**Hand-over after visit: vacuum nozzle for SMT chip mounters**

The customer keeps M1 and M4 series mounters running and buys nozzles as wear parts. They want a pick and place nozzle for larger chip capacitors, small outline packages and coils. Volume is 5,000 a year. It is a middle-priced spare: price counts, but a misplaced component costs more.

**Work**
- Components up to 0.5 g, with flat tops from 3 mm wide. Vacuum is 85 kPa below atmosphere. The head accelerates at 30 m/s² up and sideways; friction on the part should be three times the side force.
- Placing force 5 N, crash 30 N. The spindle has its own cushion spring. A hand may push the tip sideways with 100 N; it must not bend.
- Tip 10.2 ±0.05 mm from the holder's nose and within 0.05 mm of its axis.
- An upward camera with slanting light needs a dark background 9 mm across.

**Machine interfaces** (hand-measured on one holder, so provisional)
- Socket 4.3 mm F7, 9.5 mm deep, airway in its floor, about 10 l/min.
- Two opposed 2 mm detent balls, 6.5 mm behind the nose, 2 N each, standing 0.3 mm into the empty socket.
- The changer holds a 12 mm round rim in a slot 1.6 mm high. Its 1.4 mm pin is centred 6.1 mm from the axis, 120° anticlockwise from one ball, seen from the tip.
- Fitting and removal take 20 N at most, even with dry balls. The nozzle must stay seated in a 20 kPa release puff and a 10 g jolt.
- Mass 3 g at most.

**Surroundings**
- Indoors, 15 to 40 °C, with flux and solder paste. Weekly wipe with isopropanol, and a 1.5 mm cleaning wire passed right through. Static must drain to the holder.

**Our means:** CNC turning and milling, grinding, lapping, spark erosion, laser cutting, presses, small moulding machines and 3D printing. Suppliers cover heat treatment, plating, ceramics, rubber, films and springs.

# The design

## What the component asks of the tip

The worst moment is a 0.5 g component accelerated up and sideways together. Weight and lift take 0.0005 × (9.8 + 30) = 0.02 N from the suction. The side force is 0.0005 × 30 = 0.015 N, carried by friction alone. I assume a friction of 0.3 on the component's top.

A 1.7 mm bore has 2.27 mm² and pulls 0.19 N at 85 kPa. That leaves 0.17 N of clamping and 0.052 N of friction, 3.5 times the side force. A 1.3 mm bore would reach only 1.9. The 1.7 mm bore also passes the cleaning wire.

The tube is 2.5 mm outside, so a centred 3 mm top still overhangs it by 0.25 mm a side. A 0.1 mm chamfer breaks the edge and leaves a flat land 0.3 mm wide, which is the seal.

## Rigid, and in one piece

| Choice | Alternative | Why it loses |
|---|---|---|
| Hard, lapped land | Rubber lip | A 1 mm lip on the same 1.9 mm² land, at 5 MPa modulus, gives about 0.5 mm under 5 N. The height limit is 0.05 mm |
| Rigid tip | Tip sliding on its own spring | 0.03 mm of play over a 5 mm guide moves a tip 8 mm away by about 0.05 mm, the whole position limit. The spindle is sprung already |
| One turned body | Tube pressed into a flanged shank | Saves about 8 g of swarf per nozzle, but adds a fit, a pressing step and a joint that must carry the hand load |
| Separate glossy black ring | Blackened steel alone | A dull face scatters slanting light into the lens; a glossy one reflects it away. A scratched ring can also be replaced |

So there are two pieces: a body, and a ring stuck to the flange.

## The hand load picks the steel

The highest stress is in the tube just above its root collar, 7.8 mm from the tip. There 100 N × 7.8 mm = 780 N·mm acts on a section modulus of 1.21 mm³, or about 650 MPa nominal. Annealed stainless 420 yields near 345 MPa and strong aluminium near 500 MPa, so both would bend. Stainless 420 hardened to 50 to 54 HRC yields at roughly 1,300 MPa. It also resists wear at the land and conducts static. A ceramic tip might last longer, but would need a joint and a separate path for static.

The collar is 2.7 mm across and ends in a 0.5 mm radius, sunk into the flange. At the flange's face it sees about 550 MPa, where the plain tube would see about 750 MPa.

The 30 N crash puts only 16 MPa on the land. It passes through the flange into the holder's nose.

## Staying in the holder, yet coming out dry

The shank is 4.3 h6, giving 0.01 to 0.03 mm of play in the F7 socket. At 8.5 mm long it stops 1 mm short of the socket floor. The flange's back is the height stop.

Each ball drops into a shallow dish, 0.4 mm deep, cut by an 8 mm ball cutter. The dish's middle is 5.5 mm from the seat, 1 mm nearer the nose than the ball. The ball therefore bears on the rear flank at 19.5° and draws the flange home with 2 × 2 N × tan 19.5° = 1.4 N before friction. A dish centred on the ball would give no such pull.

For removal, the force is 4 N × t / (1 − μt), where t is the tangent of slope plus friction angle. I take μ as 0.15 oiled and 0.45 washed dry.

| Slope | Oiled | Dry |
|---|---|---|
| Lifting off the seat, 19.5° | 2.3 N | 6.7 N |
| Leaving the dish, 26° | 3.1 N | 10 N |
| Pushing in over the lead-in, 25° | 2.9 N | 9.7 N |

A 4 mm cutter at the same depth would leave a 37° exit and need about 39 N dry. A 45° lead-in would jam dry. Even one of 30° would take about 25 N at a dry friction of 0.5; at 25° it is 4 N × 1.26 / (1 − 0.5 × 1.26) = 14 N. The lead-in is 0.9 mm long and rises 0.4 mm, more than the 0.3 mm by which the balls stand in.

## One straight airway

A 2.0 mm bore runs 9.3 mm in from the shank, then narrows through the drill's cone to 1.7 mm. Drilling from both ends keeps the narrow bore 9.3 mm long, half the nozzle's length. The dishes leave 0.75 mm of wall over the rear bore.

The shank's gap is the seal. At 0.015 mm a side over 2.8 mm of full diameter, the slot formula gives about 0.4 l/min, and about 1 l/min with the shank against one side. The airway moves 10 l/min, so no rubber seal is needed, provided the holder's ball holes are airtight, which must be checked when it is gauged.

## The rim and the black ring

The flange is 12 mm across and 1.2 mm thick. With the 0.2 mm ring it fills 1.4 mm of the 1.6 mm slot. A half-round notch, 1.6 mm wide and 0.7 mm deep, clears the changer's pin by 0.1 mm.

The 2.7 mm collar centres the ring's 2.9 mm hole with 0.1 mm of float. A hub in a 5 mm hole would show the camera dull blackened steel around components less than about 5 mm wide. The collar's root radius therefore lies in a groove, 4.7 mm across, which leaves 0.7 mm of flange beneath it. The groove's outer wall slants to let the turning tool in. The ring is 10.2 mm outside: pushed fully sideways it still clears the notch by 0.1 mm.

## Materials and processes at 5,000 a year

| Piece | Material | Process | What it asks of the shape |
|---|---|---|---|
| Body | Stainless steel 420, blackened | Turn and drill from bar, mill, tumble, harden, grind, lap, black oxide | Stock drill sizes; a 60° rear mouth as a grinding centre; a 3.7 mm relief behind the flange for the wheel to run out |
| Background ring | Glossy black PET film with solvent-resistant acrylic adhesive, both static-dissipative right through | Kiss-cut on a steel-rule die | One thickness; hole and outline in one stroke |

Turning suits a round part at this volume without special tooling. Turning, drilling and milling come before hardening. Shank and seat are then ground in one holding, so that they are square. Tube and land are ground from those two faces, which sets height and run-out. Spare length at the tip carries the front grinding centre and is ground away. Black oxide adds about 1 micron, so the fit survives.

No finished parts are bought in; the film arrives as adhesive sheet.

## Putting it together

1. Wash and dry the body, and check that the bore is clear.
2. Degrease the flange's front.
3. Peel the ring from its liner, pass it over the tip and collar onto the flange and press it flat outside the groove.
4. Gauge height, run-out and pull-out force in a master holder, and test the suction.
5. Pack singly with the tip protected.

## Check against the brief

| Target | Verdict |
|---|---|
| Friction 3 times the side force | 3.5 times at the assumed friction of 0.3, but 2.9 at 0.25; to be tested on real components. Below 0.26 the bore must grow: 1.8 mm would give 3.3 at 0.25 |
| 3 mm tops | Met: tip 2.5 mm |
| 10.2 ±0.05 mm to the tip | Nominal 10.2; tolerance to be gauged on each lot |
| Tip within 0.05 mm of the axis | Met if seated on a square nose: 0.015 mm from 0.03 mm run-out plus 0.015 mm from play. That leaves 0.02 mm for the nose's squareness, still to be gauged |
| 5 N placing, 30 N crash | Met: 16 MPa at the land |
| 100 N sideways | Met for the tube as a whole: about 650 MPa against roughly 1,300. Not shown for the sharp corner where it meets the collar's taper: the notch factor must be worked out, or a radius added there |
| Dark background of 9 mm | Outer size met: 10 mm at the ring's worst offset. At that offset up to 0.05 mm of the ring's hole shows beside a centred 3 mm top; the hole must shrink to 2.8 mm to hide it. Contrast to be tested, as static-dissipative film may be less glossy |
| 20 N to fit or remove | 9.7 N and 10 N at a dry friction of 0.45, and 14 N and 15 N at 0.5. At 0.55 the same sum gives 22 N, and 26 N for removal, so both still need the test with dry balls. If fitting passes 20 N, the lead-in must be flatter; if removal does, the dish must be cut with a larger ball |
| Stays seated | Met: puff 0.3 N plus jolt 0.2 N, against 2.3 N |
| Changer slot and pin | Sizes met: 1.4 mm thick; 0.1 mm round the pin. Return onto the pin to be tested, as friction at the balls can leave the nozzle slightly turned |
| 1.5 mm wire | Met: 1.7 mm |
| 3 g | Met: about 2 g |
| 15 to 40 °C, flux, isopropanol | The temperatures are mild for steel and PET. The blackened body is to be tested in the customer's flux. Ring's wash life to be tested, also with isopropanol caught in the groove; wipe it, don't soak it |
| Static | Steel path from the tip; resistance through the oxide to be tested. A plain PET ring would insulate and hold its charge after wiping, so film and adhesive are static-dissipative right through, not just coated. The ring's drain to the body is to be tested too |
| Middle price | Not costed; milling, grinding and lapping must be priced before release |

Weak spots, all still open:
- The holder's sizes are provisional. A real holder must be gauged before the first lot.
- Dry balls may add no seating pull of their own, so the changer must push the nozzle fully home. The customer has yet to confirm that it does.
- The ring's inner 0.9 mm hangs over the groove, so a hard press there can dent it. If wiping does, the film must be thicker.
- A chipped land scraps the whole body; the customer must be asked whether that suits a wear part.
- Notch and dishes need milling from three directions, which the costing has to justify.

design.py (build123d, millimetres) builds the pieces and their assembly, and ends with product, the parts list, where each made piece names the folder of its shop programs. Its other words: bodies: what moves as one, the first standing still; joins: how the copies of a body hold; order: each copy with the way it comes from, and how far; part_of: the larger machine; yearly: how many are made in a year; spec: the ratings, loads, sizes and flows of such a product.

FILE: design.py
from math import atan2, cos, degrees, radians, sin, tan

from build123d import *


# Body: z = 0 is the flange's back, which seats on the holder's nose; the tip points to +Z.
FLANGE_D, FLANGE_T = 12.0, 1.2
RIM_ROUND, RIM_CHAMFER = 0.3, 0.2
NOTCH_D, NOTCH_DEPTH, NOTCH_ANGLE = 1.6, 0.7, 120  # taken to set the nozzle's angle in the changer pocket
GROOVE_D, GROOVE_FLOOR_D = 4.7, 3.9  # takes the collar's blend, so that the background ring can centre on the collar
COLLAR_D, COLLAR_L, COLLAR_TAPER, COLLAR_BLEND = 2.7, 1.1, 0.1, 0.5
TIP_D, TIP_L, TIP_BORE, TIP_CHAMFER = 2.5, 9.0, 1.7, 0.1
REAR_BORE, REAR_DEPTH, DRILL_POINT = 2.0, 9.3, 140
MOUTH_D, CENTRE_ANGLE = 2.6, 60  # the rear mouth is the seat of a grinding centre

# Shank: mates with the M1/M4 nozzle holder, its maker's own; no standard gives its sizes, so gauge one before the first lot.
SHANK_D, SHANK_L, SHANK_FIT = 4.3, 8.5, "h6"  # 0.01 to 0.03 of play in an F7 socket
TIP_RUNOUT = 0.03  # to the shank
DETENT_Z = -6.5  # height of the holder's two detents, taken as 2 mm balls sprung with 2 N
DETENT_DRAW = 1.0  # they bear so far behind the recess's middle, on its rear flank, and keep the flange seated
RECESS_BALL, RECESS_DEPTH = 8.0, 0.4  # oval dish, too shallow to wedge a dry detent, its depth
RECESSES = 2  # the second lies opposite the first
LEAD_L, LEAD_ANGLE = 0.9, 25  # lead-in that spreads the detents by the recess's whole depth
RELIEF_D, RELIEF_L, RELIEF_RAMP, RELIEF_R = 3.7, 0.6, 0.7, 0.3  # run-out for the grinding wheel

# Background ring: the camera sees the component against it. Black film and solvent-resistant acrylic adhesive, both static-dissipative right through.
RING_D = 10.2
RING_BORE, RING_T = 2.9, 0.2  # film and adhesive are drawn as one layer

TIP_Z = FLANGE_T + TIP_L
GROOVE_Z = FLANGE_T - COLLAR_BLEND
COLLAR_Z = FLANGE_T + COLLAR_L
LEAD_D = SHANK_D - 2 * LEAD_L * tan(radians(LEAD_ANGLE))
RECESS_Z = DETENT_Z + DETENT_DRAW
RECESS_FLOOR = SHANK_D / 2 - RECESS_DEPTH
NOTCH_CENTRE = (FLANGE_D + NOTCH_D) / 2 - NOTCH_DEPTH
MOUTH_L = (MOUTH_D - REAR_BORE) / 2 / tan(radians(CENTRE_ANGLE / 2))
CONE_Z = REAR_DEPTH - SHANK_L
CONE_L = (REAR_BORE - TIP_BORE) / 2 / tan(radians(DRILL_POINT / 2))

LEAN = atan2((FLANGE_D - SHANK_D) / 2, SHANK_L - LEAD_L + RIM_CHAMFER)
ROLL = -75
SEAT_HEIGHT = FLANGE_D / 2 * cos(LEAN) - RIM_CHAMFER * sin(LEAN)
LYING = Pos(Z=SEAT_HEIGHT) * Rot(Y=degrees(LEAN) - 90) * Rot(Z=ROLL)


def corner(section, d, z):
    """The corner of a half section at diameter d and height z."""
    return section.vertices().sort_by_distance((d / 2, z, 0))[0]


def make_body():
    with BuildPart() as body:
        # Shank, flange, groove, collar and tip
        with BuildSketch(Plane.XZ) as section:
            Polygon(
                (0, -SHANK_L), (LEAD_D / 2, -SHANK_L), (SHANK_D / 2, LEAD_L - SHANK_L),
                (SHANK_D / 2, -RELIEF_L - RELIEF_RAMP), (RELIEF_D / 2, -RELIEF_L), (RELIEF_D / 2, 0),
                (FLANGE_D / 2, 0), (FLANGE_D / 2, FLANGE_T), (GROOVE_D / 2, FLANGE_T), (GROOVE_FLOOR_D / 2, GROOVE_Z),
                (COLLAR_D / 2, GROOVE_Z), (COLLAR_D / 2, COLLAR_Z),
                (TIP_D / 2, COLLAR_Z + COLLAR_TAPER), (TIP_D / 2, TIP_Z), (0, TIP_Z),
                align=None,
            )
            fillet(corner(section, RELIEF_D, 0), RELIEF_R)
            chamfer(corner(section, FLANGE_D, 0), RIM_CHAMFER)
            fillet(corner(section, FLANGE_D, FLANGE_T), RIM_ROUND)
            fillet(corner(section, COLLAR_D, GROOVE_Z), COLLAR_BLEND)
            chamfer(corner(section, TIP_D, TIP_Z), TIP_CHAMFER)
        revolve(axis=Axis.Z)

        # Air passage: the rear bore narrows through the drill's cone into the tip bore
        with BuildSketch(Plane.XZ):
            Polygon(
                (0, -SHANK_L), (MOUTH_D / 2, -SHANK_L), (REAR_BORE / 2, MOUTH_L - SHANK_L),
                (REAR_BORE / 2, CONE_Z), (TIP_BORE / 2, CONE_Z + CONE_L), (TIP_BORE / 2, TIP_Z), (0, TIP_Z),
                align=None,
            )
        revolve(axis=Axis.Z, mode=Mode.SUBTRACT)

        # Recesses for the mounter's detents, which hold the nozzle against pulling out and turning
        with Locations((0, 0, RECESS_Z)), PolarLocations(RECESS_FLOOR + RECESS_BALL / 2, RECESSES):
            Sphere(RECESS_BALL / 2, mode=Mode.SUBTRACT)

        # Index notch in the rim
        with BuildSketch(), PolarLocations(NOTCH_CENTRE, 1, NOTCH_ANGLE):
            Circle(NOTCH_D / 2)
        extrude(amount=FLANGE_T, mode=Mode.SUBTRACT)
    return body.part


def make_background_ring():
    with BuildPart() as ring:
        with BuildSketch():
            Circle(RING_D / 2)
            Circle(RING_BORE / 2, mode=Mode.SUBTRACT)
        extrude(amount=RING_T)
    return ring.part


def on_axis(z):
    return (LYING * Pos(Z=z)).position


if __name__ == "__main__":
    assembly = Compound(children=[
        LYING * make_body(),  # Body-1
        LYING * Pos(Z=FLANGE_T) * make_background_ring(),  # Background ring-1
    ])

TO_HOLDER = on_axis(0) - on_axis(1)
TIP_MOUTH, REAR_MOUTH = on_axis(TIP_Z - 0.5), on_axis(0.5 - SHANK_L)

product = {
    "name": "SMT pick and place nozzle",
    "yearly": 5000,
    "part_of": "SMT chip mounter, M1 or M4 series",
    "pieces": {
        "Body": {"folder": "body", "material": "stainless steel 420", "finish": "#405c66 blackened steel"},
        "Background ring": {"folder": "background_ring", "material": "static-dissipative PET", "finish": "#425e66 glossy plastic"},
    },
    "bodies": {"nozzle": ["Body-1", "Background ring-1"]},
    "joins": [["Background ring-1", "Body-1", "glue"]],  # the film's own pressure-sensitive adhesive
    "order": [{"put": ["Body-1"]}, {"put": ["Background ring-1"], "from": -TO_HOLDER, "travel": TIP_L + 1}],
    "spec": {
        # Neither is a standard face: the shank goes into the mounter's own holder, the land onto the component.
        "mates": [["Body-1", f"holder shank {SHANK_D} x {SHANK_L}", on_axis(0), TO_HOLDER],
                  ["Body-1", f"suction land {TIP_D} x {TIP_BORE}", on_axis(TIP_Z), -TO_HOLDER]],
        "vacuum": ["Body-1"], "mbar": 150, "bar": 0.2,  # absolute when picking; over atmosphere when releasing
        "wetted": ["Body-1", "Background ring-1"], "meets": ["air", "solder flux", "isopropanol"],
        "range_c": [15, 40], "grams": 2,
        "flows": [{"of": "air", "bar": -0.85, "in": TIP_MOUTH, "out": REAR_MOUTH, "bore": 1.6},  # suction
                  {"of": "air", "bar": 0.2, "in": REAR_MOUTH, "out": TIP_MOUTH, "bore": 1.6}],  # release puff
        "loads": [{"on": "Body-1", "newtons": 30, "way": TO_HOLDER, "at": on_axis(TIP_Z)},  # a crash on the board
                  {"on": "Body-1", "newtons": 100, "way": [0, 1, 0], "at": on_axis(TIP_Z)}],  # a hand against the tip
    },
}
